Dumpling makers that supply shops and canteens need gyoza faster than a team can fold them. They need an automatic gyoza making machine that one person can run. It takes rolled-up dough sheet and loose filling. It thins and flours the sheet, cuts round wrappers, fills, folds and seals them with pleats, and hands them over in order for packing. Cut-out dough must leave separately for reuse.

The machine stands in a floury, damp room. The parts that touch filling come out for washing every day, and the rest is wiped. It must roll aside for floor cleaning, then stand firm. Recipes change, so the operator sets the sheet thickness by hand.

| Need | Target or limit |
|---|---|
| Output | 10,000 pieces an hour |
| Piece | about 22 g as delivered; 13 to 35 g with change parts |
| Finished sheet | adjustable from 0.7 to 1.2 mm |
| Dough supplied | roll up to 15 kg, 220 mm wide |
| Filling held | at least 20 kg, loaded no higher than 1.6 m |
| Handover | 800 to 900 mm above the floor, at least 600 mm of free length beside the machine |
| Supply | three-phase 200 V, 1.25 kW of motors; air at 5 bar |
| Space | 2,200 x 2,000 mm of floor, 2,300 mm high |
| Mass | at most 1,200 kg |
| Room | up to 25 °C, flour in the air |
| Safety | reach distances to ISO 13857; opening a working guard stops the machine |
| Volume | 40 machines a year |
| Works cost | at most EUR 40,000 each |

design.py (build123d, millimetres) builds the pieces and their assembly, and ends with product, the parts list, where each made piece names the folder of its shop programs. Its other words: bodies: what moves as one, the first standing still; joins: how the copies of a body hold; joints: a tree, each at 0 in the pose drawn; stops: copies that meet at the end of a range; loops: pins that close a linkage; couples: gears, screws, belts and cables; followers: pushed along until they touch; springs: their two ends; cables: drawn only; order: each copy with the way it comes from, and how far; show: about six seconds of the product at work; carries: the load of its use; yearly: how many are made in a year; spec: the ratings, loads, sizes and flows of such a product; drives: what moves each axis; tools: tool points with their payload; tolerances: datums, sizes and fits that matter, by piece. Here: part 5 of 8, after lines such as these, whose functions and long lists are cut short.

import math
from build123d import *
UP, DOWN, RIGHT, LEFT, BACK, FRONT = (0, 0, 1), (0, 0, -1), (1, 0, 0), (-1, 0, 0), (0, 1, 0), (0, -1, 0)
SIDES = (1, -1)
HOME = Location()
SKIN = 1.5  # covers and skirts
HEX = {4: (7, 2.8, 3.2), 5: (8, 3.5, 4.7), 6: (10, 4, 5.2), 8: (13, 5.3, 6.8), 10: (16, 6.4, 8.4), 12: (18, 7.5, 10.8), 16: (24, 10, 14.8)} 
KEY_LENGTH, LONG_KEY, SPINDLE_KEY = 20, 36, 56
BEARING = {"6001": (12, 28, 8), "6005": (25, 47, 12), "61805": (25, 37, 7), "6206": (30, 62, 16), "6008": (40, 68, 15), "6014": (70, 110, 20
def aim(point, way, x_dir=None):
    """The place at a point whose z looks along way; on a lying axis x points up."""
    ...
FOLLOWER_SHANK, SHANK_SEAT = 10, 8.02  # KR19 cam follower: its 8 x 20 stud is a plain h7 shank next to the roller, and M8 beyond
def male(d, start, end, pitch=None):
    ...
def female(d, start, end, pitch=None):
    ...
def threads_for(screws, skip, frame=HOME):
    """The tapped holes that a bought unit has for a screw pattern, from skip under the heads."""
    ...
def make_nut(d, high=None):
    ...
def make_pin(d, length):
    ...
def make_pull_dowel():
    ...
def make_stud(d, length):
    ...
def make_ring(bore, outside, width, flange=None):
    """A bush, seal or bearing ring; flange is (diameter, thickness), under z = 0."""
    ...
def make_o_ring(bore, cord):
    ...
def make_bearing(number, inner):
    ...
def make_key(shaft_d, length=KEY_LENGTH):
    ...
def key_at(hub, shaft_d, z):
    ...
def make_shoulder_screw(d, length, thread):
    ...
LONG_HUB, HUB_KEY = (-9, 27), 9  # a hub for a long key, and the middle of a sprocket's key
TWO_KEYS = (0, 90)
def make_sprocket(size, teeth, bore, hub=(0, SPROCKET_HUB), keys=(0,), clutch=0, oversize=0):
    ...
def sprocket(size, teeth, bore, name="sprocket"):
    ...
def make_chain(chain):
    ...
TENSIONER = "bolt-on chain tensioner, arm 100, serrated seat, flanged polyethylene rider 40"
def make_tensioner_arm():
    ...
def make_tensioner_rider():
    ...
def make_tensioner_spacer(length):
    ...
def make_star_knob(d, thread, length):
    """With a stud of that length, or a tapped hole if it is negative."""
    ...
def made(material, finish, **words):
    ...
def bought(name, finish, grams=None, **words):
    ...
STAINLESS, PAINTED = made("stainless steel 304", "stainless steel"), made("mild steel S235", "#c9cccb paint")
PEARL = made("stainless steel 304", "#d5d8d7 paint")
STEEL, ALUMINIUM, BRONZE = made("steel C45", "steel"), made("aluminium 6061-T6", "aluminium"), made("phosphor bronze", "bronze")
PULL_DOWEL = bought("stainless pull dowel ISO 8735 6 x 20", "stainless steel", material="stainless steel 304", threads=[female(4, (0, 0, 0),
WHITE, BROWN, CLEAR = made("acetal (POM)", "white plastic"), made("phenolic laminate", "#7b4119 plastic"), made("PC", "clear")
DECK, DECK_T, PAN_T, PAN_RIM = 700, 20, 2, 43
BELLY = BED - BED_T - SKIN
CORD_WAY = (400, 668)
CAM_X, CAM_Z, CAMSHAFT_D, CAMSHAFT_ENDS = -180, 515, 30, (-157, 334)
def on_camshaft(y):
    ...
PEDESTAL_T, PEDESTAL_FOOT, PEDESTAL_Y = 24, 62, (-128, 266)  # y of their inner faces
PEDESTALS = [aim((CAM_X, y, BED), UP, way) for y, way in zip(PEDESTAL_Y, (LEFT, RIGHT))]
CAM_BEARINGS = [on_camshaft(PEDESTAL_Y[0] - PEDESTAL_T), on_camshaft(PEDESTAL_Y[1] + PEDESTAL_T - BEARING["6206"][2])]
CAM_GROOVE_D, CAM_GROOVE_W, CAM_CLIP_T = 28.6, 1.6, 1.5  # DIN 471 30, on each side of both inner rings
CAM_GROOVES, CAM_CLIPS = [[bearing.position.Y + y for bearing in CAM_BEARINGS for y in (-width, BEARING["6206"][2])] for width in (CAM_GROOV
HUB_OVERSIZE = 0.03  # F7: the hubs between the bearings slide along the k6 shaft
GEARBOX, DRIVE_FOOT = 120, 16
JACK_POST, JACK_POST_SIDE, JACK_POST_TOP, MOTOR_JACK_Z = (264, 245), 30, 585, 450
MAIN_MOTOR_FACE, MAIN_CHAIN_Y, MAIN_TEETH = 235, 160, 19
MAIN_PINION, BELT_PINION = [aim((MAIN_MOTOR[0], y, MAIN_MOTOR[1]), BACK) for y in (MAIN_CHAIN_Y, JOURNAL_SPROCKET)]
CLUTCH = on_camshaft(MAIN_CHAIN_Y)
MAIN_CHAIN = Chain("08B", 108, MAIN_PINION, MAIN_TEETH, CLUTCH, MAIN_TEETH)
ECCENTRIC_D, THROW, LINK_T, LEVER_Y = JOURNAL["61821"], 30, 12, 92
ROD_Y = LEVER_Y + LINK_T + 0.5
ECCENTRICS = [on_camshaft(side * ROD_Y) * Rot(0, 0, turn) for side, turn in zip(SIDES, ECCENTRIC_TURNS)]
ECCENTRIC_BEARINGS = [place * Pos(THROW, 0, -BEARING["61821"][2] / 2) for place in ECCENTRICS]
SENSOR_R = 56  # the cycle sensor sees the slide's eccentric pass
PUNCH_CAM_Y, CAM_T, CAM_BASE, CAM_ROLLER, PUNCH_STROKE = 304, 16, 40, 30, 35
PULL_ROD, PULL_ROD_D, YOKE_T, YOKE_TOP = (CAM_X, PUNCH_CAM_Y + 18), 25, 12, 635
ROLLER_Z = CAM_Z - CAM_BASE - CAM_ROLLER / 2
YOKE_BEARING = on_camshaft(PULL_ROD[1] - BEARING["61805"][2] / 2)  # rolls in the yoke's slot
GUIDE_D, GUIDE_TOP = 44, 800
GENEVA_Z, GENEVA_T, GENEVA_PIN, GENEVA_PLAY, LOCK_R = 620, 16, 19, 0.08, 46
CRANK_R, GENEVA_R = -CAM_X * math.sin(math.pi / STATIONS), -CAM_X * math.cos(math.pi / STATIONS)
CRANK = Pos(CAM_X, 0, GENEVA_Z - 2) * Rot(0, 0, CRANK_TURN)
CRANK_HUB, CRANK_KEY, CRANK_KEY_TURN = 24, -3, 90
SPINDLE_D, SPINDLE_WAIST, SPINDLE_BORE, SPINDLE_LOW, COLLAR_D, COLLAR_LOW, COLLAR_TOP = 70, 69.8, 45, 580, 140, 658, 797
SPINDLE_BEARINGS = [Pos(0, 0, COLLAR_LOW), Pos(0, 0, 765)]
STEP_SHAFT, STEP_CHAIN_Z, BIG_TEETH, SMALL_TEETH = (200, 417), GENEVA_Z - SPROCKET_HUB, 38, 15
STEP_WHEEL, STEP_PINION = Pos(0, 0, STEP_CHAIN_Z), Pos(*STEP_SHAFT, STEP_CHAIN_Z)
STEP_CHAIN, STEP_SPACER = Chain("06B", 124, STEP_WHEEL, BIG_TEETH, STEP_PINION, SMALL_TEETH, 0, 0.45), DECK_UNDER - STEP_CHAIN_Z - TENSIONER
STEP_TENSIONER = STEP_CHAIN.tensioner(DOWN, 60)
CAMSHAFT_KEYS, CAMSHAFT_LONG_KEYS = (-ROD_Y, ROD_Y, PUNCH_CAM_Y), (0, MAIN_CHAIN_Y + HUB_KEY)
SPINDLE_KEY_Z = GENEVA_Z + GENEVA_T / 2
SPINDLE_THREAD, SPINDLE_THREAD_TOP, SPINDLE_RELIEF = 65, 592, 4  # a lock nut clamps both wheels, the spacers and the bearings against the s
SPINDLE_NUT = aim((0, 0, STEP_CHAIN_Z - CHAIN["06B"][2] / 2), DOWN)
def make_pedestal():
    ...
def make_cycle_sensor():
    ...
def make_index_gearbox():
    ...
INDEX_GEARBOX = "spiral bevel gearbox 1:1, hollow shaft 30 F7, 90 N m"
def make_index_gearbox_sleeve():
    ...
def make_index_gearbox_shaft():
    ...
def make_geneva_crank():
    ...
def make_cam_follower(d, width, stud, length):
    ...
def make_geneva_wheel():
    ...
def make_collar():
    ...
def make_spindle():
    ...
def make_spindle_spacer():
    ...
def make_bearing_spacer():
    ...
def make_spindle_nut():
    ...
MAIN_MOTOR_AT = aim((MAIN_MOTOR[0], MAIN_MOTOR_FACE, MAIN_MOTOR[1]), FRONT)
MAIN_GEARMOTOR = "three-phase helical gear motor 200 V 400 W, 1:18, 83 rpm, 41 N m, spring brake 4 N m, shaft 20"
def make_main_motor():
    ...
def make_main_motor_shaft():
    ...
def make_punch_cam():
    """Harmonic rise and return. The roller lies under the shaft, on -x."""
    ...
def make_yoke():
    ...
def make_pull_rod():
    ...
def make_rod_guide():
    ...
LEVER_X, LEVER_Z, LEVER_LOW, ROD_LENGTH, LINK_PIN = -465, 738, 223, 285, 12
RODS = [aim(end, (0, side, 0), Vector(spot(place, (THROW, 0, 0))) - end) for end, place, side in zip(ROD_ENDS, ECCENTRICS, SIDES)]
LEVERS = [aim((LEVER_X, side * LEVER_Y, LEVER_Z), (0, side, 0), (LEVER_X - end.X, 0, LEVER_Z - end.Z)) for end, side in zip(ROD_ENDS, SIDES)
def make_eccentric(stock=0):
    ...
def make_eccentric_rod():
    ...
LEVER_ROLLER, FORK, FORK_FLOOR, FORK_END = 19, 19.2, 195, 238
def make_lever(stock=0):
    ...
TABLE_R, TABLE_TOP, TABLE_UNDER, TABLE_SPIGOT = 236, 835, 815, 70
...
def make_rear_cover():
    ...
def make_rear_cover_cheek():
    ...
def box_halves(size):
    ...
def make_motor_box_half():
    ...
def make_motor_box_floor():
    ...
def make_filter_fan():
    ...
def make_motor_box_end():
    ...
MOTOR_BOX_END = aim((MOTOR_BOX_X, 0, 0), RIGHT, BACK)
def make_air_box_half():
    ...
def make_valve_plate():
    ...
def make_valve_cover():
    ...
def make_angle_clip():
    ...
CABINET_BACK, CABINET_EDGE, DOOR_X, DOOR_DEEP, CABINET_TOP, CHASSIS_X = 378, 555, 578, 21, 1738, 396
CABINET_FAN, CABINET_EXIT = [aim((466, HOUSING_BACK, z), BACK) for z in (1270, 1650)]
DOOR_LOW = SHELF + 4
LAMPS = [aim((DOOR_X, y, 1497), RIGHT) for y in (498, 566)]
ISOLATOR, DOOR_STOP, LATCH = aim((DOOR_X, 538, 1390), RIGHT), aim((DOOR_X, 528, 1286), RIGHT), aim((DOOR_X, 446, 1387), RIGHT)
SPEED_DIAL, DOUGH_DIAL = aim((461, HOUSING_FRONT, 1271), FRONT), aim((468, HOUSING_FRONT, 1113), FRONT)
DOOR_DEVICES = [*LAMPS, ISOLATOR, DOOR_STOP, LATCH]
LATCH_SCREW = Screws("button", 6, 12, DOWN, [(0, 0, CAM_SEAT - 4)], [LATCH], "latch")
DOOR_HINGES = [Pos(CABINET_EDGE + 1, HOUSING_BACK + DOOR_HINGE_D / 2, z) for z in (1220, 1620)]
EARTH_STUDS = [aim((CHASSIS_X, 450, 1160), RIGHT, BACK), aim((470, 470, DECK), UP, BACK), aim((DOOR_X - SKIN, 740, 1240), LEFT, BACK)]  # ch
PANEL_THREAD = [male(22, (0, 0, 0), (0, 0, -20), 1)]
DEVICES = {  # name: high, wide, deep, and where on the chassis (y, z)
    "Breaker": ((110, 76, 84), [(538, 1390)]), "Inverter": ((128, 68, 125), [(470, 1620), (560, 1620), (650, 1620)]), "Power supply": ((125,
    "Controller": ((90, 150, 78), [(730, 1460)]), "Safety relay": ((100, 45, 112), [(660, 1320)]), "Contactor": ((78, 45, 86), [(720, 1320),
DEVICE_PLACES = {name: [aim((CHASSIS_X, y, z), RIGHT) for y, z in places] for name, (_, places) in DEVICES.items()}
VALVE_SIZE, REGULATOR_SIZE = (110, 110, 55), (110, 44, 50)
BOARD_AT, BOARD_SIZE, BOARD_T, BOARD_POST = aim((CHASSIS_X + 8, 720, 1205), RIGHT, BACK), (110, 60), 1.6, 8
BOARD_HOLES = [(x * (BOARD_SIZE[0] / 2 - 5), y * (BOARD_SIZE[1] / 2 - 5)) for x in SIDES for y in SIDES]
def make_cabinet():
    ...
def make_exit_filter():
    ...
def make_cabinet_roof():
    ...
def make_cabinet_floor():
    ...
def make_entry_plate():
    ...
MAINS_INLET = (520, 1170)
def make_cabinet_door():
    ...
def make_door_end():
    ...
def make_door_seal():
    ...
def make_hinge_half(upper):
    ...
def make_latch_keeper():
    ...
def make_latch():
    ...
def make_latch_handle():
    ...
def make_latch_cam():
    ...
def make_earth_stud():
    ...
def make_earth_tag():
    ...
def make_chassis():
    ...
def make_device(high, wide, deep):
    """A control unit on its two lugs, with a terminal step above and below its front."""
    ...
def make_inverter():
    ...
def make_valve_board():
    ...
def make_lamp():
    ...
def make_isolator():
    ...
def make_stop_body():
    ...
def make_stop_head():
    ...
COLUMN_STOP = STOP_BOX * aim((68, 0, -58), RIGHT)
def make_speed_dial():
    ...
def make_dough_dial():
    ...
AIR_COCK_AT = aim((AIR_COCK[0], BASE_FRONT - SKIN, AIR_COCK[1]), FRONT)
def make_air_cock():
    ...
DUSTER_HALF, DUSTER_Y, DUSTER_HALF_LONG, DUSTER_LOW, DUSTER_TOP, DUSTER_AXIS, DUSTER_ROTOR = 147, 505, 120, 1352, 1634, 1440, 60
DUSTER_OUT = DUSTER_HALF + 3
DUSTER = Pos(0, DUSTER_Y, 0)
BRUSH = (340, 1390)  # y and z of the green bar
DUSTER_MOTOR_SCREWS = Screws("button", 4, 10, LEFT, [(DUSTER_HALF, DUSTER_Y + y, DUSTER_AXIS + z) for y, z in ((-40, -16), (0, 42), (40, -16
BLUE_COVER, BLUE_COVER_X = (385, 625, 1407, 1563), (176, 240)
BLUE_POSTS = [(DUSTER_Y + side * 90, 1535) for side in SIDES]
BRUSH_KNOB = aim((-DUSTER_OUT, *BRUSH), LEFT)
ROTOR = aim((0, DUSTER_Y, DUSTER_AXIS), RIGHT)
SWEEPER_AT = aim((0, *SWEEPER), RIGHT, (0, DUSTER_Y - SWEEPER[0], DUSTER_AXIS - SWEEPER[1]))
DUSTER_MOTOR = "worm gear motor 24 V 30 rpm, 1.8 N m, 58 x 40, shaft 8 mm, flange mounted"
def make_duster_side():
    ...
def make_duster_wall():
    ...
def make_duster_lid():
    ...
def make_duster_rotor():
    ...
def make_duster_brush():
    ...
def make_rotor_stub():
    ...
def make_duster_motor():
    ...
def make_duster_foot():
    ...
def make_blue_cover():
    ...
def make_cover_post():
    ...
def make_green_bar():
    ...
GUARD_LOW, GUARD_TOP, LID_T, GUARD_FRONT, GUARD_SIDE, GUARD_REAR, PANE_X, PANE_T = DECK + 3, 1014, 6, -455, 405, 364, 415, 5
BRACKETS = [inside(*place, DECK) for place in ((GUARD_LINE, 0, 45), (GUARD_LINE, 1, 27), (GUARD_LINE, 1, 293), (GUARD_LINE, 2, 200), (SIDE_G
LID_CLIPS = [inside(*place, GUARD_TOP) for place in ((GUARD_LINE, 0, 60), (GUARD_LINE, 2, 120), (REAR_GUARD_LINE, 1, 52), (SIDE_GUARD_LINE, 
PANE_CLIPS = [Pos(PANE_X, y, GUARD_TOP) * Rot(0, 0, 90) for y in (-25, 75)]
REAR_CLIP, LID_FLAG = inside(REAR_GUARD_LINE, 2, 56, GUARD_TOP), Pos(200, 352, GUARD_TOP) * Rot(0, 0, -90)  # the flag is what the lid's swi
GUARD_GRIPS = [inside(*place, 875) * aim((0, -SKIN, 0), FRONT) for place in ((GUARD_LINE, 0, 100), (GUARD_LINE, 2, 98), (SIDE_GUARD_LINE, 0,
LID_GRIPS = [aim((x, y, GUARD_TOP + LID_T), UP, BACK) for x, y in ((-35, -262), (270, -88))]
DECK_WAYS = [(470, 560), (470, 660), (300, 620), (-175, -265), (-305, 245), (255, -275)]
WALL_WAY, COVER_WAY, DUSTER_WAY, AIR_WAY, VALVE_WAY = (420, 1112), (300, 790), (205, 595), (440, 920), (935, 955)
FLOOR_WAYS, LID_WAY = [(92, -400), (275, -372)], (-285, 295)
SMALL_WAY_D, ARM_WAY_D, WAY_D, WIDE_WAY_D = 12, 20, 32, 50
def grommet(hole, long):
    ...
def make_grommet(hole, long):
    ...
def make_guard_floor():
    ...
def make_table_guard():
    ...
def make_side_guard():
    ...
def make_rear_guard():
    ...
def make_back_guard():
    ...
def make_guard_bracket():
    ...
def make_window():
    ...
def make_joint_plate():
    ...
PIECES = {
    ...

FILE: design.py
    "Key 8x7": (lambda: make_key(30), bought("parallel key DIN 6885 A 8 x 7 x 20", "steel"), [key_at(on_camshaft(0), CAMSHAFT_D, y) for y in CAMSHAFT_KEYS]),
    "Key 8x7x36": (lambda: make_key(30, LONG_KEY), bought("parallel key DIN 6885 A 8 x 7 x 36", "steel"),
        [key_at(on_camshaft(0), CAMSHAFT_D, y) for y in CAMSHAFT_LONG_KEYS] + [key_at(CRANK * Rot(0, 0, CRANK_KEY_TURN), 25, CRANK_KEY)] + [key_at(gear, 30, GEAR_HUB / 2) for gear in GEARS]),
    "Pedestal": (make_pedestal, ALUMINIUM, PEDESTALS),
    "Bearing 6206 outer": (lambda: make_bearing("6206", False), bought("ball bearing 6206-2RS C3, 30 x 62 x 16", "steel", 130), CAM_BEARINGS + ROLLER_BEARINGS[1]),
    "Bearing 6206 inner": (lambda: make_bearing("6206", True), bought("ball bearing 6206-2RS C3, 30 x 62 x 16", "steel", 70), CAM_BEARINGS + ROLLER_BEARINGS[1]),
    "Camshaft circlip": (lambda: make_circlip(CAM_GROOVE_D, 35.6, CAM_CLIP_T), bought("retaining ring DIN 471 30 x 1.5", "steel"), [on_camshaft(y) for y in CAM_CLIPS]),
    "Cycle sensor": (make_cycle_sensor, bought("inductive proximity switch M12, 24 V PNP, 4 mm range on all metals", "brass", 30, threads=[male(12, (0, 0, 0), (0, 0, 50), 1)]),
        [aim((CAM_X, -ROD_Y - LINK_T / 2 - 2, CAM_Z + SENSOR_R), FRONT)]),
    "Sensor nut M12": (lambda: make_nut(12, 4), bought("lock nut M12 x 1", "brass", threads=[female(12, (0, 0, 0), (0, 0, 4), 1)]),
        [aim((CAM_X, y, CAM_Z + SENSOR_R), way) for y, way in ((PEDESTAL_Y[0] - PEDESTAL_T, FRONT), (PEDESTAL_Y[0], BACK))]),
    "Index gearbox": (make_index_gearbox, bought(INDEX_GEARBOX, "#4f6f8f paint", 11000, material="cast iron"), [Pos(CAM_X, 0, CAM_Z)]),
    "Index gearbox sleeve": (make_index_gearbox_sleeve, bought(INDEX_GEARBOX, "steel", threads=[female(6, (-23, 0, GEARBOX / 2 + 7), (-15, 0, GEARBOX / 2 + 7))]),
        [on_camshaft(0)]),
    "Index gearbox shaft": (make_index_gearbox_shaft, bought(INDEX_GEARBOX, "steel"), [CRANK]),
    "Geneva crank": (make_geneva_crank, STEEL, [CRANK]),
    "Geneva roller": (lambda: make_cam_follower(GENEVA_PIN, 11, 8, 20), bought("stud-type needle cam follower KR19, 19 x 11, M8", "steel", threads=[male(8, (0, 0, -FOLLOWER_SHANK), (0, 0, -20))]),
        [CRANK * Pos(CRANK_R, 0, 0)]),
    "Punch cam roller": (lambda: make_cam_follower(CAM_ROLLER, 14, 12, 25), bought("stud-type needle cam follower KR30, 30 x 14, M12 x 1.5", "steel", threads=[male(12, (0, 0, -10), (0, 0, -25), 1.5)]),
        [aim((CAM_X, PULL_ROD[1] - YOKE_T / 2, ROLLER_Z), FRONT)]),
    "Thin nut M12": (lambda: make_nut(12, 6), {"bought": "ISO4035 M12x1.5"}, [aim((CAM_X, PULL_ROD[1] + YOKE_T / 2, ROLLER_Z), BACK)]),
    "Geneva wheel": (make_geneva_wheel, STEEL, [Pos(0, 0, GENEVA_Z)]),
    "Collar": (make_collar, STAINLESS, [Pos(0, 0, DECK)]),
    "Bearing 6014 outer": (lambda: make_bearing("6014", False), bought("ball bearing 6014-2RS C3, 70 x 110 x 20", "steel", 390), SPINDLE_BEARINGS),
    "Bearing 6014 inner": (lambda: make_bearing("6014", True), bought("ball bearing 6014-2RS C3, 70 x 110 x 20", "steel", 210), SPINDLE_BEARINGS),
    "Spindle seal": (lambda: make_ring(80, 110, 10), bought("rotary shaft seal 80 x 110 x 10", "black rubber", material="rubber NBR"), [Pos(0, 0, COLLAR_TOP - 10)]),
    "Spindle": (make_spindle, {**STAINLESS, "threads": [male(SPINDLE_THREAD, (0, 0, SPINDLE_LOW), (0, 0, SPINDLE_THREAD_TOP), 2)]}, [HOME]),
    "Key 20x12": (lambda: make_key(SPINDLE_D, SPINDLE_KEY), bought("parallel key DIN 6885 A 20 x 12 x 56", "steel"), [key_at(HOME, SPINDLE_D, SPINDLE_KEY_Z)]),
    "Bearing spacer": (make_bearing_spacer, STEEL, [HOME]),
    "Spindle nut": (make_spindle_nut, bought("self-locking shaft nut KMK 13, M65 x 2", "steel", threads=[female(SPINDLE_THREAD, (0, 0, 0), (0, 0, 12), 2)]), [SPINDLE_NUT]),
    "Spindle spacer": (make_spindle_spacer, STEEL, [Pos(0, 0, GENEVA_Z + GENEVA_T)]),
    "Step wheel": (lambda: make_sprocket("06B", BIG_TEETH, SPINDLE_D), sprocket("06B", BIG_TEETH, SPINDLE_D), [STEP_WHEEL]),
    "Step pinion": (lambda: make_sprocket("06B", SMALL_TEETH, 15), sprocket("06B", SMALL_TEETH, 15), [STEP_PINION]),
    "Step chain": (lambda: make_chain(STEP_CHAIN), STEP_CHAIN.words, [STEP_CHAIN.place]),
    "Tensioner arm": (make_tensioner_arm, bought(TENSIONER, "zinc steel"), TENSIONERS),
    "Tensioner rider": (make_tensioner_rider, bought(TENSIONER, "black plastic", material="HDPE"), RIDERS),
    "Step spacer": (lambda: make_tensioner_spacer(STEP_SPACER), STAINLESS, [STEP_TENSIONER]),
    "Main motor": (make_main_motor, bought(MAIN_GEARMOTOR, "#8a9499 paint", 17000), [MAIN_MOTOR_AT]),
    "Main motor shaft": (make_main_motor_shaft, bought(MAIN_GEARMOTOR, "steel"), [MAIN_MOTOR_AT]),
    "Nut M8": (lambda: make_nut(8), {"bought": "ISO4032 M8"}, [aim((JACK_POST[0] - JACK_POST_SIDE / 2, JACK_POST[1], MOTOR_JACK_Z), LEFT), CLOSER * Pos(0, 0, CLOSER_JOINT + ARM_T)]),
    "Key 6x6": (lambda: make_key(20), bought("parallel key DIN 6885 A 6 x 6 x 20", "steel"), [key_at(BELT_PINION, 20, HUB_KEY)]),
    "Key 6x6x36": (lambda: make_key(20, LONG_KEY), bought("parallel key DIN 6885 A 6 x 6 x 36", "steel"), [key_at(MAIN_PINION, 20, HUB_KEY)]),
    "Main pinion": (lambda: make_sprocket("08B", MAIN_TEETH, 20, LONG_HUB), sprocket("08B", MAIN_TEETH, 20), [MAIN_PINION]),
    "Belt pinion": (lambda: make_sprocket("06B", SMALL_TEETH, 20), sprocket("06B", SMALL_TEETH, 20), [BELT_PINION]),

    "Overload clutch": (lambda: make_sprocket("08B", MAIN_TEETH, CAMSHAFT_D, LONG_HUB, clutch=90, oversize=HUB_OVERSIZE), sprocket("08B", MAIN_TEETH, CAMSHAFT_D, "single-position ball-detent overload clutch 60 N m, bored F7, with sprocket"),
        [CLUTCH]),
    "Main chain": (lambda: make_chain(MAIN_CHAIN), MAIN_CHAIN.words, [MAIN_CHAIN.place]),
    "Punch cam": (make_punch_cam, STEEL, [on_camshaft(PUNCH_CAM_Y)]),
    "Yoke": (make_yoke, STAINLESS, [Pos(*PULL_ROD, CAM_Z)]),
    "Bearing 61805 outer": (lambda: make_bearing("61805", False), bought("ball bearing 61805-2RS, 25 x 37 x 7", "steel", 13), [YOKE_BEARING]),
    "Bearing 61805 inner": (lambda: make_bearing("61805", True), bought("ball bearing 61805-2RS, 25 x 37 x 7", "steel", 9), [YOKE_BEARING]),
    "Pull rod": (make_pull_rod, STAINLESS, [Pos(*PULL_ROD, YOKE_TOP)]),
    "Rod guide": (make_rod_guide, ALUMINIUM, [Pos(*PULL_ROD, DECK)]),
    "Guide bush": (lambda: make_ring(25, 32, 30, (39, 3.5)), bought("flanged sintered bush 25 x 32 x 30", "bronze"),
        [aim((*PULL_ROD, GUIDE_TOP), DOWN), Pos(*PULL_ROD, DECK - 15)]),
    "Eccentric": (make_eccentric, STEEL, ECCENTRICS),
    "Bearing 61821 outer": (lambda: make_bearing("61821", False), bought("ball bearing 61821-2RS C3, 105 x 130 x 13", "steel", 200), ECCENTRIC_BEARINGS),
    "Bearing 61821 inner": (lambda: make_bearing("61821", True), bought("ball bearing 61821-2RS C3, 105 x 130 x 13", "steel", 120), ECCENTRIC_BEARINGS),
    "Eccentric rod": (make_eccentric_rod, PAINTED, RODS),
    "Rod bush": (lambda: make_ring(LINK_PIN + 0.04, LINK_PIN + 4, LINK_T), bought("sintered bush 12 x 16 x 12", "bronze"), [place * Pos(0, 0, -LINK_T / 2) for place in RODS]),
    "Rod pin": (lambda: make_shoulder_screw(LINK_PIN, 13, 10), bought("shoulder screw 12 x 13, M10", "steel", threads=[male(10, (0, 0, -13), (0, 0, -23))]),
        [place * Pos(-LEVER_LOW, 0, LINK_T / 2 + 13) for place in LEVERS]),
    "Lever": (make_lever, STAINLESS, LEVERS),
    "Lever bush": (lambda: make_ring(20, 24, LINK_T, (32, 5.7)), bought("flanged sintered bush 20 x 24 x 12", "bronze"),
        [place * Pos(0, 0, LINK_T / 2) * Rot(180, 0, 0) for place in LEVERS]),
    "Table": (make_table, STAINLESS, [HOME]),
    "Pallet pin": (lambda: make_pin(10, 30), {"bought": "ISO2338 10x30"}, [pallet * Pos(SEAT_X, side * SEAT_PIN_Y, TABLE_UNDER + 2) for pallet in PALLETS for side in SIDES]),
    "Pallet screw": (make_thumb_screw, bought("knurled thumb screw DIN 464 M8 x 30", "stainless steel", threads=[male(8, (0, 0, 0), (0, 0, -30))]),
        [pallet * aim((SEAT_X, 0, TABLE_UNDER), DOWN) for pallet in PALLETS]),
    "Carrier": (make_carrier, ALUMINIUM, [pallet * Pos(0, 0, TABLE_TOP) for pallet in PALLETS]),
    "Pull dowel": (make_pull_dowel, PULL_DOWEL,
        [pallet * aim((x * HINGE_OFFSET, y * (DIE_HALF + 0.5 + CHEEK_T), HINGE_Z), (0, -y, 0)) for pallet in PALLETS for y in SIDES for x in SIDES] + CUTTER_DOWELS),
    "Receiving die": (make_receiving_die, BROWN, DIES[-1]),
    "Pressing die": (make_pressing_die, BROWN, DIES[1]),
    "Die follower": (make_die_follower, BRONZE,
        [die * aim((FOLLOWER_SEAT, 0, -FOLLOWER_DROP), RIGHT) for die in DIES[-1]] + [die * aim((FOLLOWER_SEAT, 0, -FOLLOWER_DROP), RIGHT) for die in DIES[1]]),
    "Middle die": (make_middle_die, WHITE, MIDDLES),
    "Lift stem": (make_lift_stem, BRONZE, MIDDLES),
    "Outer rail": (make_outer_rail, STAINLESS, [HOME]),
    "Inner rail": (make_inner_rail, STAINLESS, [HOME]),
    "Lift rail": (make_lift_rail, STAINLESS, [HOME]),
    "Outer post": (make_outer_post, STAINLESS, [Pos(*post, DECK) for post in OUTER_POSTS]),
    "Lift post": (make_lift_post, STAINLESS, [Pos(*post, DECK) for post in LIFT_POSTS]),
    "Centre post": (make_centre_post, STAINLESS, [HOME]),
    "Spider": (make_spider, STAINLESS, [HOME]),
    "Rail stay": (make_rail_stay, STAINLESS, [HOME]),
    "Opener arm": (make_opener_arm, STAINLESS, [HOME]),
    "Die opener": (make_die_opener, WHITE, [OPENER]),
    "Centre cover": (make_centre_cover, WHITE, [HOME]),
    "Washer M6": (make_washer, {"bought": "ISO7089 M6", "finish": "stainless steel"}, [place * Pos(0, 0, -WASHER_T) for place in CENTRE_SCREWS.places]),
    "Ejector riser": (make_ejector_riser, STAINLESS, [HOME]),
    "Ejector cylinder": (make_ejector_cylinder, bought(EJECTOR_CYLINDER, "aluminium", 900), [EJECTOR]),
    "Ejector rods": (make_ejector_rods, bought(EJECTOR_CYLINDER, "stainless steel", 450, threads=threads_for(EJECTOR_BAR_SCREWS, EJECTOR_BAR_T, EJECTOR)), [EJECTOR]),
    "Ejector bar": (make_ejector_bar, STAINLESS, [HOME]),
    "Ejector head": (make_ejector_head, WHITE, EJECTOR_HEADS),
    "Closer bracket": (make_closer_bracket, STAINLESS, [HOME]),
    "Closer cylinder": (make_closer_cylinder, bought(CLOSER_CYLINDER, "aluminium", 200, threads=threads_for(CLOSER_SCREWS, 8)), [CLOSER]),
    "Closer rod": (make_closer_rod, bought(CLOSER_CYLINDER, "stainless steel", 90, threads=[male(8, (0, 0, CLOSER_JOINT), (0, 0, CLOSER_JOINT + 16))]), [CLOSER]),
    "Closer lug": (make_closer_lug, STAINLESS, [CLOSER]),
    "Guide rail": (make_guide_rail, bought(CLOSER_GUIDE, "stainless steel", 160, threads=threads_for(GUIDE_RAIL_SCREWS, ARM_T)), [CLOSER]),
    "Guide carriage": (make_guide_carriage, bought(CLOSER_GUIDE, "stainless steel", 180, threads=threads_for(CARRIAGE_SCREWS, GUIDE_MOUNT_T)), [CLOSER]),
    "Guide mount": (make_guide_mount, STAINLESS, [CLOSER]),
    "Closer arm": (make_closer_arm, STAINLESS, [HOME]),
    "Closer pad": (make_closer_pad, WHITE, [HOME]),
    "Filler stand": (make_filler_stand, {**STAINLESS, "threads": [female(10, (HOPPER_X, STAND_MID, LEDGE_UNDER), (HOPPER_X, STAND_MID, LEDGE_UNDER - 26))]},
        [HOME, Pos(0, -2 * STAND_MID, 0)]),
    "Lever shaft": (make_lever_shaft, STAINLESS, [aim((x, 0, z), BACK) for x, z in ((LEVER_X, LEVER_Z), STAND_TIE)]),
    "Filler block": (make_filler_block, made("aluminium 6061-T6", "anodised aluminium"), [HOME]),
    "Auger bush": (lambda: make_ring(AUGER_JOURNAL, *AUGER_BUSH), bought("food-grade polymer plain bush 16 x 22 x 14", "#3c6fc4 plastic", material="acetal (POM)"),
        [Pos(HOPPER_X, 0, FILLER_TOP - AUGER_BUSH[1])]),
    "Filler front": (make_filler_front, STAINLESS, [HOME]),
    "Front seal": (lambda: make_o_ring(FRONT_SEAL, SEAL_CORD), {"bought": "ORING 30x3", "material": "rubber FKM"},
        [aim((FILLER_FRONT + FRONT_SEAL_DEEP / 2, y, BORE_Z), RIGHT) for y in ROWS]),
    "Star knob M8": (lambda: make_star_knob(40, 8, 30), bought("star knob 40, M8 x 30", "black plastic", threads=[male(8, (0, 0, 0), (0, 0, -30))]),
        FRONT_KNOBS + [stand * knob for knobs in (NIP_KNOBS, OUTFEED_KNOBS) for stand in STANDS for knob in knobs]),
    "Gib": (make_gib, WHITE, [Pos(-307.5, side * 95, FILLER_LOW - 14) * Rot(0, 0, 90 - 90 * side) for side in SIDES]),
    "Dosing slide": (make_dosing_slide, BROWN, [HOME]),
    "Slide lug": (make_slide_lug, STAINLESS, [Pos(SLIDE_PIN_X, -75, FILLER_LOW - 0.05)]),
    "Lever roller": (lambda: make_cam_follower(LEVER_ROLLER, 11, 8, 20), bought("sealed stainless needle cam follower KR19, 19 x 11, M8", "stainless steel", threads=[male(8, (0, 0, -FOLLOWER_SHANK), (0, 0, -20))]),
        [aim((SLIDE_PIN_X, -SLIDE_HALF, SLIDE_PIN_Z), FRONT), aim((CROSSHEAD_X, SLIDE_HALF, BORE_Z), BACK)]),
    "Crosshead": (make_crosshead, STAINLESS, [Pos(CROSSHEAD_X, 0, BORE_Z)]),
    "Steady": (make_steady, BRONZE, [aim((CROSSHEAD_X + 10, 0, BORE_Z), RIGHT)]),
    "Piston": (make_piston, {**WHITE, "threads": [female(10, (0, 0, -PISTON_LENGTH), (0, 0, 22 - PISTON_LENGTH))]}, [aim((PISTON_TIP, y, BORE_Z), RIGHT) for y in ROWS]),
    "Piston seal": (lambda: make_o_ring(BORE_D - 2 * SEAL_CORD, SEAL_CORD), {"bought": "ORING 19x3", "material": "rubber FKM"},
        [aim((PISTON_TIP - PISTON_SEAL, y, BORE_Z), RIGHT) for y in ROWS]),
    "Dose screw": (lambda: make_stud(10, 90), {"bought": "ROD M10x90", "finish": "stainless steel"}, [aim((PISTON_TIP - PISTON_LENGTH + 20, y, BORE_Z), RIGHT) for y in ROWS]),
    "Nut M10": (lambda: make_nut(10), {"bought": "ISO4032 M10"},
        [aim((CROSSHEAD_X + side * 10, y, BORE_Z), (side, 0, 0)) for side in SIDES for y in ROWS] + [aim((PISTON_TIP - PISTON_LENGTH - HEX[10][2], y, BORE_Z), RIGHT) for y in ROWS]),
    "Manifold": (make_manifold, STAINLESS, [HOME]),
    "Manifold seal": (make_manifold_seal, bought("O-ring 133 x 3", "black rubber", material="rubber FKM"), [Pos(0, 0, z) for z in (FILLER_TOP + FRONT_SEAL_DEEP / 2, MANIFOLD_TOP - FRONT_SEAL_DEEP / 2)]),
    "Hopper seat": (make_hopper_seat, BROWN, [HOME]),
    "Seat seal": (lambda: make_o_ring(SEAT_SEAL, SEAL_CORD), {"bought": "ORING 95x3", "material": "rubber FKM"}, [Pos(HOPPER_X, 0, SEAT_TOP - FRONT_SEAL_DEEP / 2)]),
    "Hopper flange": (make_hopper_flange, STAINLESS, [HOME]),
    "Star knob M10": (lambda: make_star_knob(55, 10, -18), bought("star knob 55, tapped M10", "black plastic", threads=[female(10, (0, 0, 0), (0, 0, 18))]), HOPPER_KNOBS),
    "Hopper stud": (lambda: make_stud(10, 100), {"bought": "ROD M10x100", "finish": "stainless steel"}, [knob * Pos(0, 0, 13) for knob in HOPPER_KNOBS]),
    "Hopper": (make_hopper, made("stainless steel 304", "chrome"), [Pos(HOPPER_X, 0, HOPPER_LOW)]),
    "Hopper grid": (make_hopper_grid, STAINLESS, [Pos(HOPPER_X, 0, GRID_Z)]),
    "Grid collar": (make_grid_collar, bought("stainless shaft collar DIN 705 A 15", "stainless steel", material="stainless steel 304", threads=[female(6, (-12.5, 0, 6), (-7.5, 0, 6))]), [GRID_COLLAR]),
    "Filler cover": (make_filler_cover, STAINLESS, [HOME]),
    "Filler cover back": (make_filler_cover_back, STAINLESS, [HOME]),
    "Filler floor": (make_filler_floor, STAINLESS, [HOME]),
    "Grip": (make_grip, bought("bridge handle 110, M6", "black plastic", threads=[female(6, (side * GRIP / 2, 0, 0), (side * GRIP / 2, 0, 14)) for side in SIDES]),
        COVER_GRIPS + GUARD_GRIPS + LID_GRIPS),
    "Column plate": (make_column_plate, STAINLESS, [HOME]),
    "Column clamp": (make_column_clamp, ALUMINIUM, [Pos(0, 0, z) for z in CLAMP_LEVELS]),
    "Column lever": (make_column_lever, made("stainless steel 304", "stainless steel", threads=[male(COLUMN_LEVER_D, (0, 0, 0), (0, 0, -16))]),
        [aim((COLUMN[0], COLUMN[1] - COLUMN_D / 2 - 16, CLAMP_LEVELS[0] + CLAMP_T / 2), FRONT)]),
    "Column": (make_column, STAINLESS, [ARM * Pos(COLUMN_REACH, 0, 0)]),
    "Dog screw": (make_dog_screw, bought("dog-point set screw ISO 4028 M10 x 20", "stainless steel", threads=[male(10, (0, 0, 0), (0, 0, 15))]), [COLUMN_DOG]),
    "Column head": (make_column_head, STAINLESS, [ARM]),
    "Arm": (make_arm, STAINLESS, [ARM]),
    "Arm end": (make_arm_end, STAINLESS, [ARM]),
    "Gland": (make_gland, bought("cable gland M16", "black plastic", threads=[male(16, (0, 0, 0), (0, 0, -8), 1.5)]),
        GLANDS + [aim((MAINS_INLET[0], HOUSING_BACK, MAINS_INLET[1]), BACK)]),
    "Arm lid": (make_arm_lid, STAINLESS, [ARM]),
    "Hood front": (make_hood_front, STAINLESS, [ARM]),
    "Hood side": (make_hood_side, STAINLESS, [ARM, ARM * Pos(0, 0, ARM_TOP + HOOD_TOP) * Rot(180, 0, 0)]),
    "Hood top": (make_hood_top, STAINLESS, [ARM]),
    "Screw motor": (make_screw_motor, bought(SCREW_GEARMOTOR, "#8a9499 paint", 4500), [ARM * aim((0, 0, ARM_TOP), DOWN)]),
    "Screw motor shaft": (make_screw_motor_shaft, bought(SCREW_GEARMOTOR, "steel"), [ARM * aim((0, 0, ARM_TOP), DOWN)]),
    "Key 5x5": (lambda: make_key(SCREW_D), bought("parallel key DIN 6885 A 5 x 5 x 20", "steel"), [key_at(ARM, SCREW_D, SCREW_KEY_Z)]),
    "Screw hub": (make_screw_hub, STAINLESS, [ARM * Pos(0, 0, HUB_LOW)]),
    "Bearing 6005 outer": (lambda: make_bearing("6005", False), bought("ball bearing 6005-2RS, 25 x 47 x 12", "steel", 50), [ARM * Pos(0, 0, SCREW_BEARING_Z)]),
    "Bearing 6005 inner": (lambda: make_bearing("6005", True), bought("ball bearing 6005-2RS, 25 x 47 x 12", "steel", 30), [ARM * Pos(0, 0, SCREW_BEARING_Z)]),
    "Shaft circlip": (lambda: make_circlip(SHAFT_CLIP[0], 30, SHAFT_CLIP[2]), bought("retaining ring DIN 471 25 x 1.2", "steel"), [ARM * Pos(0, 0, SCREW_BEARING_TOP)]),
    "Bore circlip": (lambda: make_circlip(41, BORE_CLIP[0], BORE_CLIP[2]), bought("retaining ring DIN 472 47 x 1.75", "steel"), [ARM * Pos(0, 0, SCREW_BEARING_Z - BORE_CLIP[2])]),
    "Screw seal": (lambda: make_ring(SCREW_SEAL[0], BEARING["6005"][1], SCREW_SEAL[1]), bought("rotary shaft seal 30 x 47 x 7", "black rubber", material="rubber NBR"), [ARM * Pos(0, 0, HUB_LOW)]),
    "Seal cap": (make_seal_cap, STAINLESS, [ARM * Pos(0, 0, HUB_LOW)]),
    "Screw spindle": (make_screw_spindle, made("stainless steel 420", "stainless steel"), [ARM]),
    "Coupling sleeve": (make_coupling_sleeve, STAINLESS, [ARM]),
    "Detent pin": (make_detent_pin, bought("detent pin 6 x 30, stainless, 17 kN double shear", "stainless steel", material="stainless steel 304"),
        [ARM * aim((SLEEVE_D / 2, 0, z), RIGHT) for z in SLEEVE_PINS]),
    "Screw shaft": (make_screw_shaft, made("stainless steel 316", "stainless steel"), [ARM]),
    "Auger": (make_auger, made("stainless steel 316", "stainless steel"), [FILLING_SCREW * Pos(0, 0, AUGER_LOW)]),
    "Stirrer": (make_stirrer, made("stainless steel 316", "stainless steel"), [FILLING_SCREW * Rot(0, 0, turn) for turn in (0, 180)]),
    "Stop box": (make_stop_box, bought("stainless push-button box with 2 NC contacts", "stainless steel", 700, threads=[*threads_for(STOP_BOX_SCREWS, HEAD_T), female(22, (68, 0, -58), (40, 0, -58), 1)]),
        [STOP_BOX]),
    "Idler": (make_idler, WHITE, IDLERS),
    "Axle": (make_axle, STAINLESS, IDLERS + [aim((x, 0, z), BACK) for x, z in BELT_TIES]),
    "Snub roller": (make_snub_roller, WHITE, [SNUB_ROLLER]),
    "Drive roller": (make_drive_roller, STAINLESS, DRIVE_ROLLERS),
    "Bearing 6001 outer": (lambda: make_bearing("6001", False), {"bought": "BEARING 6001"}, IDLER_BEARINGS[0] + IDLER_BEARINGS[1] + DRIVE_BEARINGS[0] + DRIVE_BEARINGS[1]),
    "Bearing 6001 inner": (lambda: make_bearing("6001", True), {"bought": "BEARING 6001"}, IDLER_BEARINGS[0] + IDLER_BEARINGS[1] + DRIVE_BEARINGS[0] + DRIVE_BEARINGS[1]),
    "Slider bed": (make_slider_bed, STAINLESS, SLIDERS),
    "Discharge belt": (make_discharge_belt, bought("endless polyurethane food belt 220 x 2050", "#eeecdf rubber", material="TPU"), [HOME]),
    "Feed belt": (make_feed_belt, bought("endless polyurethane food belt 220 x 1280", "#eeecdf rubber", material="TPU"), [HOME]),
    "Scrap belt": (make_scrap_belt, bought("endless polyurethane food belt 220 x 1115", "#eeecdf rubber", material="TPU"), [HOME]),
    "Discharge side": (make_discharge_side, ALUMINIUM, [HOME, Pos(0, -FRAME_IN - FRAME_OUT, 0)]),
    "Transfer chute": (make_transfer_chute, made("stainless steel 304", "#3b352c paint"), [TRANSFER]),
    "Doubler": (make_doubler, STAINLESS, [HOME, Pos(0, -2 * FRAME_OUT - DOUBLER_T, 0)]),
    "Tie plate": (make_tie_plate, STAINLESS, [HOME, Pos(0, -2 * FRAME_OUT - DOUBLER_T, 0)]),
    "Belt scraper": (make_belt_scraper, STAINLESS, [aim((BELT_SCRAPER[0], 0, BELT_SCRAPER[1]), BACK)]),
    "Small knob": (make_small_knob, bought("knurled knob 20, M6 x 16", "black plastic", threads=[male(6, (0, 0, 0), (0, 0, -16))]), [BRUSH_KNOB, *SCRAPER_KNOBS]),
    "Belt lug": (make_belt_lug, STAINLESS, [HOME]),
    "Tension plate": (make_tension_plate, STAINLESS, [Pos(0, side * FRAME_OUT, BELT_Z) * Rot(90 - 90 * side, 0, 0) for side in SIDES]),
    "Tension post": (make_tension_post, STAINLESS, [aim((TENSION_POST_X, side * FRAME_OUT, BELT_Z), (0, side, 0)) for side in SIDES]),
    "Belt knob": (make_belt_knob, bought("knurled knob 36, M6 x 20", "black plastic", threads=[male(6, (0, 0, 0), (0, 0, -20))]), BELT_KNOBS),
    "Belt knob cap": (lambda: make_pin(22, 2), bought("knurled knob 36, M6 x 20", "#5a6fd6 plastic"), [knob * Pos(0, 0, 26) for knob in BELT_KNOBS]),
    "Belt foot": (make_belt_foot, STAINLESS, [HOME]),

    "Belt wheel": (lambda: make_sprocket("06B", BIG_TEETH, 12), sprocket("06B", BIG_TEETH, 12), [BELT_WHEEL]),
    "Belt chain": (lambda: make_chain(BELT_CHAIN), BELT_CHAIN.words, [BELT_CHAIN.place]),
    "Chain guard": (make_chain_guard, STAINLESS, [HOME]),
    "Chain guard back": (make_chain_guard_back, STAINLESS, [HOME]),
    "Feed side": (make_feed_side, ALUMINIUM, [HOME, Pos(-FRAME_IN - FRAME_OUT, 0, 0)]),
    "Scrap side": (make_scrap_side, ALUMINIUM, [HOME, Pos(-FRAME_IN - FRAME_OUT, 0, 0)]),
    "Belt spacer": (make_belt_spacer, STAINLESS, [place * Pos(0, 0, FRAME_OUT - WALL_OUT) for place in FEED_MOUNTS.places + SCRAP_MOUNTS.places]),
    "Scrap gearbox": (make_scrap_gearbox, bought(SCRAP_BOX, "aluminium", 700), [SCRAP_INPUT]),
    "Scrap gearbox output": (make_scrap_gearbox_output, bought(SCRAP_BOX, "steel", threads=[female(6, (12, 0, WALL_X - 10), (6, 0, WALL_X - 10))]), [DRIVE_ROLLERS[2]]),
    "Scrap gearbox input": (make_scrap_gearbox_input, bought(SCRAP_BOX, "steel", threads=[female(6, (13.5, 0, -40), (7.5, 0, -40))]), [SCRAP_INPUT]),
    "Step bush": (lambda: make_ring(15.04, 21, 20, (27, 3)), bought("flanged sintered bush 15 x 21 x 20", "bronze"), [aim((*STEP_SHAFT, DECK - PAN_T), DOWN)]),
    "Step shaft": (make_step_shaft, STAINLESS, [Pos(*STEP_SHAFT, 0)]),
    "Cutter cheek": (make_cutter_cheek, ALUMINIUM, [HOME, Pos(-FRAME_IN - FRAME_OUT, 0, 0)]),
    "Pinch block": (make_pinch_block, WHITE, PINCH_BLOCKS),
    "Pinch spring": (make_pinch_spring, STAINLESS, PINCH_SPRINGS),
    "Cutting die": (make_cutting_die, made("stainless steel 420", "stainless steel"), [HOME]),
    "Stripper": (make_stripper, ALUMINIUM, [HOME]),
    "Cutter body": (make_cutter_body, ALUMINIUM, [HOME]),
    "Punch bush": (lambda: make_ring(PUNCH_SHAFT, 24, 30, (34, 3)), bought("flanged sintered bush 20 x 24 x 30", "bronze"),
        [aim((*punch, z), way) for z, way in zip(CUTTER_BODY, (UP, DOWN)) for punch in PUNCHES]),
    "Punch": (make_punch, made("stainless steel 420", "stainless steel"), [Pos(*punch, PUNCH_LOW) for punch in PUNCHES]),
    "Punch shaft": (make_punch_shaft, STAINLESS, [Pos(*punch, 0) for punch in PUNCHES]),
    "Thin nut M16": (lambda: make_nut(16, 8), {"bought": "ISO4035 M16"}, [Pos(*punch, CROSSBAR_Z + CROSSBAR_T) for punch in PUNCHES]),
    "Punch nozzle": (make_punch_nozzle, {**STAINLESS, "threads": [male(8, (0, 0, 2), (0, 0, NOZZLE_THREAD), 1)]}, [Pos(*punch, PUNCH_LOW + NOZZLE_SEAT) for punch in PUNCHES]),
    "Air elbow": (make_air_elbow, bought("push-in elbow M8, tube 6", "#3c6fc4 plastic", threads=[male(8, (0, 0, 0), (0, 0, -7), 1)]),
        [Pos(*punch, PUNCH_SHAFT_TOP) for punch in PUNCHES]),
    "Punch spring": (make_punch_spring, STAINLESS, [Pos(*punch, SPRING_SEAT) for punch in PUNCHES]),
    "Crossbar": (make_crossbar, STAINLESS, [Pos(0, 0, CROSSBAR_Z)]),
    "Cutter mount": (make_cutter_mount, ALUMINIUM, [HOME]),
    "Spring cover": (make_spring_cover, STAINLESS, [HOME]),
    "Cutter shield": (make_cutter_shield, STAINLESS, [HOME]),
    "Well cover": (make_well_cover, STAINLESS, [HOME]),
    "Cutter hood": (make_cutter_hood, STAINLESS, [HOME]),
    "Cutter hood top": (make_cutter_hood_top, STAINLESS, [HOME]),
    "Chute": (make_chute, BROWN, [CHUTE]),
    "Loop sensor": (lambda: make_pin(18, 40), bought("photoelectric distance sensor M18, 24 V, 0 to 10 V over 2 to 60 mm", "#55555f plastic", 40, threads=[male(18, (0, 0, 0), (0, 0, 40), 1)]),
        [CHUTE * aim((LOOP_SENSOR[0], 0, LOOP_SENSOR[1]), BACK)]),
    "Sensor nut M18": (lambda: make_ring(18, 24, 4), bought("ring nut M18 x 1", "black plastic", threads=[female(18, (0, 0, 0), (0, 0, 4), 1)]),
        [CHUTE * aim((LOOP_SENSOR[0], CHUTE_T, LOOP_SENSOR[1]), BACK)]),
    "Nose scraper": (make_nose_scraper, WHITE, [CHUTE]),
    "Cutter guard": (make_cutter_guard, STAINLESS, [HOME]),
    "Strap": (make_strap, STAINLESS, [HOME]),
    "Air valve": (make_air_valve, bought("one-way flow control valve, tube 8, stud M6", "brass", threads=[male(6, (0, 0, 0), (0, 0, -8))]),
        [aim((FRAME_OUT, *AIR_VALVE), RIGHT)]),
    "Air valve knob": (lambda: make_ring(9, 26, 8), bought("one-way flow control valve, tube 8, stud M6", "#e8a25a plastic"), [aim((FRAME_OUT + 26, *AIR_VALVE), RIGHT)]),
    "Wall": (make_wall, PAINTED, [HOME]),
    "Eye block": (make_eye_block, PAINTED, [HOME]),
    "Roller cheek": (make_roller_cheek, ALUMINIUM, CHEEK_FRAMES),
    "Bearing block": (make_bearing_block, made("aluminium 6061-T6", "aluminium", threads=[female(12, (ADJUSTER_X, 0, BLOCK_TOP), (ADJUSTER_X, 0, BLOCK_TOP - 27))]),
        [stand * Pos(0, 0, ROLLER_D + gap) * turn for stand, gap in zip(STANDS, GAPS) for turn in BOTH_CHEEKS]),
    "Lower roller": (make_lower_roller, made("stainless steel 420", "stainless steel"), LOWERS),
    "Bearing 6008 outer": (lambda: make_bearing("6008", False), bought("ball bearing 6008-2RS C3, 40 x 68 x 15", "steel", 125), ROLLER_BEARINGS[0]),
    "Bearing 6008 inner": (lambda: make_bearing("6008", True), bought("ball bearing 6008-2RS C3, 40 x 68 x 15", "steel", 70), ROLLER_BEARINGS[0]),
    "Upper roller": (make_upper_roller, made("stainless steel 420", "stainless steel"), UPPERS),
    "Roller gear": (make_roller_gear, made("case-hardening steel 16MnCr5", "steel"), GEARS),
    "Key 12x8": (lambda: make_key(JOURNAL_D, LONG_KEY), bought("parallel key DIN 6885 A 12 x 8 x 36", "steel"), DOUGH_KEYS),
    "Stand tie": (make_stand_tie, STAINLESS, STANDS),
    "Scraper": (make_scraper, WHITE, [stand * scraper for stand in STANDS for scraper in SCRAPERS]),
    "Nip bar": (make_nip_bar, STAINLESS, [stand * aim((0, *NIP_BAR), RIGHT) for stand in STANDS]),
    "Nip guard": (make_nip_guard, STAINLESS, STANDS),
    "Guard lip": (make_guard_lip, STAINLESS, [stand * aim((0, NIP_GUARD_Y + NIP_GUARD_T / 2, FEED_SLOT[0] - LIP_D / 2), RIGHT) for stand in STANDS]),
    "Outfeed guard": (make_outfeed_guard, STAINLESS, STANDS),
    "Takeoff plate": (make_take_off_plate, STAINLESS, STANDS),
    "Bridge": (make_bridge, ALUMINIUM, STANDS),
    "Gap screw": (make_gap_screw, made("stainless steel 304", "stainless steel", threads=[male(12, (0, 0, GAP_SCREW_END), (0, 0, GAP_COLLAR - 3))]), ADJUSTERS),
    "Handwheel": (make_handwheel, bought("spoked handwheel 130, bore 12", "black plastic", 300, threads=[female(6, (0, -12, 50), (0, -6, 50))]), ADJUSTERS),
    "Gear cover": (make_gear_cover, STAINLESS, STANDS),
    "Dough guide": (make_dough_guide, WHITE, [HOME]),
    "Roll fork": (make_roll_fork, STAINLESS, [STANDS[0]]),
    "Roll spindle": (make_roll_spindle, WHITE, [STANDS[0] * aim((0, *ROLL_CENTRE), RIGHT)]),
    "Motor post": (make_motor_post, STAINLESS, [aim((WALL_OUT, *post), RIGHT) for post in DOUGH_POSTS]),
    "Motor plate": (make_motor_plate, PAINTED, [HOME]),
    "Dough motor": (make_dough_motor, bought(DOUGH_GEARMOTOR, "#8a9499 paint", 26000, threads=threads_for(DOUGH_MOTOR_SCREWS, 12)), [DOUGH_MOTOR_AT]),
    "Dough motor shaft": (make_dough_motor_shaft, bought(DOUGH_GEARMOTOR, "steel"), [DOUGH_MOTOR_AT]),
    "Dough sprocket": (lambda: make_sprocket("10B", DOUGH_TEETH, JOURNAL_D, LONG_HUB, TWO_KEYS), sprocket("10B", DOUGH_TEETH, JOURNAL_D, "two-key sprocket"), [*DOUGH_PINIONS, LAST_WHEEL]),
    "First wheel": (lambda: make_sprocket("10B", BIG_TEETH, JOURNAL_D, LONG_HUB, TWO_KEYS), sprocket("10B", BIG_TEETH, JOURNAL_D, "two-key sprocket"), [FIRST_WHEEL]),
    "Feed wheel": (lambda: make_sprocket("06B", BIG_TEETH, JOURNAL_D, LONG_HUB), sprocket("06B", BIG_TEETH, JOURNAL_D), [FEED_WHEEL]),
    "Feed pinion": (lambda: make_sprocket("06B", SMALL_TEETH, 12), sprocket("06B", SMALL_TEETH, 12), [FEED_PINION]),
    "First chain": (lambda: make_chain(FIRST_CHAIN), FIRST_CHAIN.words, [FIRST_CHAIN.place]),
    "Last chain": (lambda: make_chain(LAST_CHAIN), LAST_CHAIN.words, [LAST_CHAIN.place]),
    "Chain spacer": (lambda: make_tensioner_spacer(LAST_SPACER), STAINLESS, [LAST_TENSIONER]),
    "Feed chain": (lambda: make_chain(FEED_CHAIN), FEED_CHAIN.words, [FEED_CHAIN.place]),
    "Housing post": (make_housing_post, STAINLESS, [Pos(*post, 0) for post in HOUSING_POSTS]),
    "Shelf": (make_shelf, PEARL, [HOME]),
    "Housing front": (make_housing_front, PEARL, [HOME]),
    "Housing back": (make_housing_back, PEARL, [HOME]),
    "Housing door": (make_housing_door, PEARL, [HOME]),
    "Cover bar": (make_cover_bar, STAINLESS, [Pos(0, WALL_FRONT, z) for z in COVER_BARS]),
    "Drive cover": (make_drive_cover, PEARL, [HOME]),
    "Rear cover": (make_rear_cover, PEARL, [HOME]),
    "Rear cover cheek": (make_rear_cover_cheek, PEARL, [HOME]),
    "Motor box half": (make_motor_box_half, PEARL, box_halves(MOTOR_BOX)[:1]),
    "Motor box floor": (make_motor_box_floor, PEARL, box_halves(MOTOR_BOX)[1:]),
    "Filter fan": (make_filter_fan, bought("filter fan 24 V 12 W, 140 x 140, 150 m3/h through its mat, IP54", "black plastic", 520, threads=threads_for(FAN_SCREWS, SKIN)), [FAN, CABINET_FAN]),
    "Exit filter": (make_exit_filter, bought("exit filter with mat, 140 x 140, IP54", "black plastic", 160, threads=threads_for(FAN_SCREWS, SKIN)), [CABINET_EXIT]),
    "Motor box end": (make_motor_box_end, PEARL, [MOTOR_BOX_END]),
    "Air box half": (make_air_box_half, PEARL, box_halves(AIR_BOX)),
    "Valve plate": (make_valve_plate, PEARL, [HOME]),
    "Valve cover": (make_valve_cover, STAINLESS, [HOME]),
    "Angle clip": (make_angle_clip, STAINLESS, MOTOR_BOX_CLIPS + VALVE_CLIPS + LID_CLIPS + PANE_CLIPS + [REAR_CLIP, LID_FLAG]),
    "Cabinet": (make_cabinet, STAINLESS, [HOME]),
    "Cabinet roof": (make_cabinet_roof, STAINLESS, [HOME]),
    "Cabinet floor": (make_cabinet_floor, STAINLESS, [HOME]),
    "Entry plate": (make_entry_plate, bought("membrane cable entry plate 134 x 204 with gasket, IP65", "#8f8f8c plastic", 180, material="PA6"), [HOME]),
    "Cabinet door": (make_cabinet_door, STAINLESS, [HOME]),
    "Door end": (make_door_end, STAINLESS, [Pos(0, 0, z) for z in (DOOR_LOW, CABINET_TOP - SKIN)]),
    "Door seal": (make_door_seal, bought("self-adhesive edge seal, EPDM foam", "#8f8f8c rubber", material="foam EPDM"), [HOME]),
    "Lower hinge": (lambda: make_hinge_half(False), bought("stainless lift-off weld hinge, barrel 12, 60 long", "stainless steel", material="stainless steel 304"), DOOR_HINGES),
    "Upper hinge": (lambda: make_hinge_half(True), bought("stainless lift-off weld hinge, barrel 12, 60 long", "stainless steel", material="stainless steel 304"), DOOR_HINGES),
    "Latch keeper": (make_latch_keeper, STAINLESS, [HOME]),
    "Latch": (make_latch, bought("quarter-turn latch with flush handle 124, 8 mm square", "chrome", threads=PANEL_THREAD), [LATCH]),
    "Latch handle": (make_latch_handle, bought("quarter-turn latch with flush handle 124, 8 mm square", "chrome", threads=threads_for(LATCH_SCREW, 0.5)), [LATCH]),
    "Latch cam": (make_latch_cam, bought("ramped latch tongue 40, 8 mm square", "zinc steel"), [LATCH]),
    "Earth stud": (make_earth_stud, bought("weld-on earthing stud M6 x 14", "stainless steel", material="stainless steel 304", threads=[male(6, (0, 0, 3), (0, 0, 14))]),
        EARTH_STUDS[:2] + [EARTH_STUDS[2]]),
    "Earth tag": (make_earth_tag, bought("tinned earthing tag for an M6 stud, 2.5 mm2", "tin", material="copper, tinned"),
        [stud * Pos(0, 0, 3) for stud in EARTH_STUDS[:2]] + [EARTH_STUDS[2] * Pos(0, 0, 3)]),
    "Earth nut": (lambda: make_nut(6, 6), bought("lock nut M6 with captive toothed washer", "stainless steel", threads=[female(6, (0, 0, 0), (0, 0, 6))]),
        [stud * Pos(0, 0, 3.8) for stud in EARTH_STUDS[:2]] + [EARTH_STUDS[2] * Pos(0, 0, 3.8)]),
    "Chassis": (make_chassis, STAINLESS, [HOME]),
    "Breaker": (lambda: make_device(*DEVICES["Breaker"][0]), bought("3-pole circuit breaker 15 A with earth terminal and door coupling", "#303236 plastic", 700),
        DEVICE_PLACES["Breaker"]),
    "Inverter": (make_inverter, bought("inverter 200 V three-phase 0.75 kW, 4.2 A, with brake relay", "#3a3d42 plastic", 1100), DEVICE_PLACES["Inverter"]),
    "Power supply": (lambda: make_device(*DEVICES["Power supply"][0]), bought("power supply 24 V 5 A", "aluminium", 650), DEVICE_PLACES["Power supply"]),
    "Controller": (lambda: make_device(*DEVICES["Controller"][0]), bought("programmable controller 24 V, 14 inputs and 2 analogue ones, 10 outputs", "#d8d6cc plastic", 550),
        DEVICE_PLACES["Controller"]),
    "Safety relay": (lambda: make_device(*DEVICES["Safety relay"][0]), bought("two-channel safety relay 24 V, 4 NO contacts of 5 A", "#f2c200 plastic", 320), DEVICE_PLACES["Safety relay"]),
    "Contactor": (lambda: make_device(*DEVICES["Contactor"][0]), bought("3-pole contactor 12 A, coil 24 V", "#77797c plastic", 380), DEVICE_PLACES["Contactor"]),
    "Terminal rail": (lambda: make_device(*DEVICES["Terminal rail"][0]), bought("terminal rail, 30 ways of 2.5 mm2 with earth terminals", "#b9b6aa plastic", 450),
        DEVICE_PLACES["Terminal rail"]),
    "Valve island": (lambda: make_device(*VALVE_SIZE), bought("island of 4 solenoid valves 24 V 2 W: closer, ejector, air pulse, dump", "aluminium", 800), [VALVES]),
    "Air regulator": (lambda: make_device(*REGULATOR_SIZE), bought("filter regulator G1/4, 5 bar", "#4d5257 plastic", 300), [REGULATOR]),
    "Valve board": (make_valve_board, made("FR4", "green plastic"), [BOARD_AT]),
    "Board spacer": (lambda: make_ring(3.2, 6, BOARD_POST), bought("spacer sleeve 3.2 x 6 x 8", "brass"), [BOARD_AT * Pos(*hole, -BOARD_POST) for hole in BOARD_HOLES]),
    "White lamp": (make_lamp, bought("pilot lamp 22 mm, LED 24 V, white", "white plastic", threads=PANEL_THREAD), [LAMPS[0]]),
    "Green lamp": (make_lamp, bought("lit start button 22 mm, LED 24 V, green", "#0c8a52 plastic", threads=PANEL_THREAD), [LAMPS[1]]),
    "Isolator": (make_isolator, bought("door isolator handle 104", "black plastic", 250, threads=PANEL_THREAD), [ISOLATOR]),
    "Stop body": (make_stop_body, bought("emergency stop button 22 mm, 2 NC", "black plastic", threads=PANEL_THREAD), [DOOR_STOP, COLUMN_STOP, REAR_STOP]),
    "Stop head": (make_stop_head, bought("emergency stop button 22 mm, 2 NC", "#e23b2a plastic"), [DOOR_STOP, COLUMN_STOP, REAR_STOP]),
    "Speed dial": (make_speed_dial, bought("speed controller 24 V 3 A with dial and switch", "#e4e2dd plastic", 150, threads=PANEL_THREAD), [SPEED_DIAL]),
    "Dough dial": (make_dough_dial, bought("speed potentiometer 2k with scale plate", "#8d8d8a plastic", threads=PANEL_THREAD), [DOUGH_DIAL]),
    "Panel nut": (lambda: make_ring(22, 30, 6), bought("ring nut M22 x 1", "black plastic", threads=[female(22, (0, 0, 0), (0, 0, 6), 1)]),
        [place * Pos(0, 0, -SKIN - 6) for place in DOOR_DEVICES] + [place * Pos(0, 0, -SKIN - 6) for place in (SPEED_DIAL, DOUGH_DIAL, REAR_STOP)]),
    "Lock nut": (lambda: make_nut(16, 5), bought("lock nut M16 x 1.5", "brass", threads=[female(16, (0, 0, 0), (0, 0, 5), 1.5)]),
        [aim((MAINS_INLET[0], HOUSING_BACK - SKIN, MAINS_INLET[1]), FRONT), AIR_COCK_AT * aim((0, 0, -SKIN), DOWN)]),
    "Air cock": (make_air_cock, bought("bulkhead needle valve G1/4 with hose coupler", "brass", threads=[male(16, (0, 0, 0), (0, 0, -10), 1.5)]), [AIR_COCK_AT]),
    "Air cock knob": (lambda: make_pin(25, 16), bought("bulkhead needle valve G1/4 with hose coupler", "#ee5a24 plastic"), [AIR_COCK_AT * Pos(0, 0, 38)]),
    "Duster side": (make_duster_side, STAINLESS, [HOME, Pos(-DUSTER_HALF - DUSTER_OUT, 0, 0)]),
    "Duster wall": (make_duster_wall, made("stainless steel 304", "chrome"), [DUSTER * turn for turn in BOTH_CHEEKS]),
    "Duster lid": (make_duster_lid, STAINLESS, [HOME]),
    "Duster rotor": (make_duster_rotor, WHITE, [ROTOR]),
    "Duster brush": (make_duster_brush, bought("strip brush 294, nylon bristles, round back 12 tapped M5", "white plastic", 90, material="PA6",
        threads=[female(5, (0, 0, side * DUSTER_HALF), (0, 0, side * (DUSTER_HALF - 10))) for side in SIDES]), [SWEEPER_AT]),
    "Rotor stub": (make_rotor_stub, STAINLESS, [aim((-DUSTER_OUT, DUSTER_Y, DUSTER_AXIS), LEFT)]),
    "Duster motor": (make_duster_motor, bought(DUSTER_MOTOR, "steel", 420, threads=threads_for(DUSTER_MOTOR_SCREWS, 3, ROTOR)), [ROTOR]),
    "Duster motor shaft": (lambda: make_pin(8, 56), bought(DUSTER_MOTOR, "steel"), [ROTOR * Pos(0, 0, DUSTER_HALF - 24)]),
    "Duster foot": (make_duster_foot, made("stainless steel 304", "#3b352c paint"), [HOME]),
    "Blue cover": (make_blue_cover, made("stainless steel 304", "#2a86b5 paint"), [HOME]),
    "Cover post": (make_cover_post, bought("hexagon standoff M5 x 88", "stainless steel", threads=[male(5, (0, 0, 0), (0, 0, -6)), female(5, (0, 0, 88.5), (0, 0, 76.5))]),
        [aim((DUSTER_OUT, *post), RIGHT) for post in BLUE_POSTS] + [aim((-FRAME_OUT, *post), LEFT) for post in CUTTER_HOOD_POSTS]),
    "Green bar": (make_green_bar, made("acetal (POM)", "#4fb83c plastic"), [aim((0, *BRUSH), RIGHT)]),

    "Grommet 12": (lambda: make_grommet(SMALL_WAY_D, 5), grommet(SMALL_WAY_D, 5),
        [aim((*DUSTER_WAY, z), DOWN) for z in (DRIVE_COVER_TOP + 3, BLUE_COVER[2] + SKIN)] + [ARM * aim((COLUMN_REACH, -COLUMN_D / 2, STOP_WAY_Z), BACK)]
        + [aim((*WELL_WAY, CUTTER_BODY[1] + SKIN), DOWN), aim((*LID_WAY, GUARD_TOP + LID_T), DOWN)]),
    "Grommet 20": (lambda: make_grommet(ARM_WAY_D, ARM_WALL), grommet(ARM_WAY_D, ARM_WALL), [ARM * aim((ARM_WAY_X, 0, ARM_TOP), DOWN), aim((*REAR_WAY, WALL_HIGH + SKIN), DOWN), aim((*FLOOR_WAYS[1], DECK), DOWN)]),
    "Grommet 32": (lambda: make_grommet(WAY_D, 20), grommet(WAY_D, 20),
        [aim((*way, DECK), DOWN) for way in DECK_WAYS] + [aim((WALL_OUT, *WALL_WAY), LEFT), aim((COVER_WAY[0], HOUSING_FRONT, COVER_WAY[1]), BACK), Pos(*CORD_WAY, BELLY), aim((*FLOOR_WAYS[0], DECK), DOWN)]),
    "Grommet 40": (lambda: make_grommet(COLUMN_BORE, 10), grommet(COLUMN_BORE, 10), [Pos(*COLUMN, COLUMN_LOW)]),
    "Grommet 50": (lambda: make_grommet(WIDE_WAY_D, 3), grommet(WIDE_WAY_D, 3),
        [aim((AIR_WAY[0], y, AIR_WAY[1]), way) for y, way in ((HOUSING_BACK - 2, BACK), (AIR_BOX[0] + SKIN, FRONT))] + [aim((AIR_BOX_X, *VALVE_WAY), RIGHT)]),
    "Table guard": (make_table_guard, STAINLESS, [HOME]),
    "Side guard": (make_side_guard, STAINLESS, [HOME]),
    "Rear guard": (make_rear_guard, STAINLESS, [HOME]),
    "Back guard": (make_back_guard, STAINLESS, [HOME]),
    "Guard floor": (make_guard_floor, STAINLESS, [HOME]),
    "Guard bracket": (make_guard_bracket, STAINLESS, BRACKETS),
    "Window": (make_window, CLEAR, [HOME]),
    "Joint plate": (make_joint_plate, made("stainless steel 304", "#f2f1ed paint"), [HOME]),
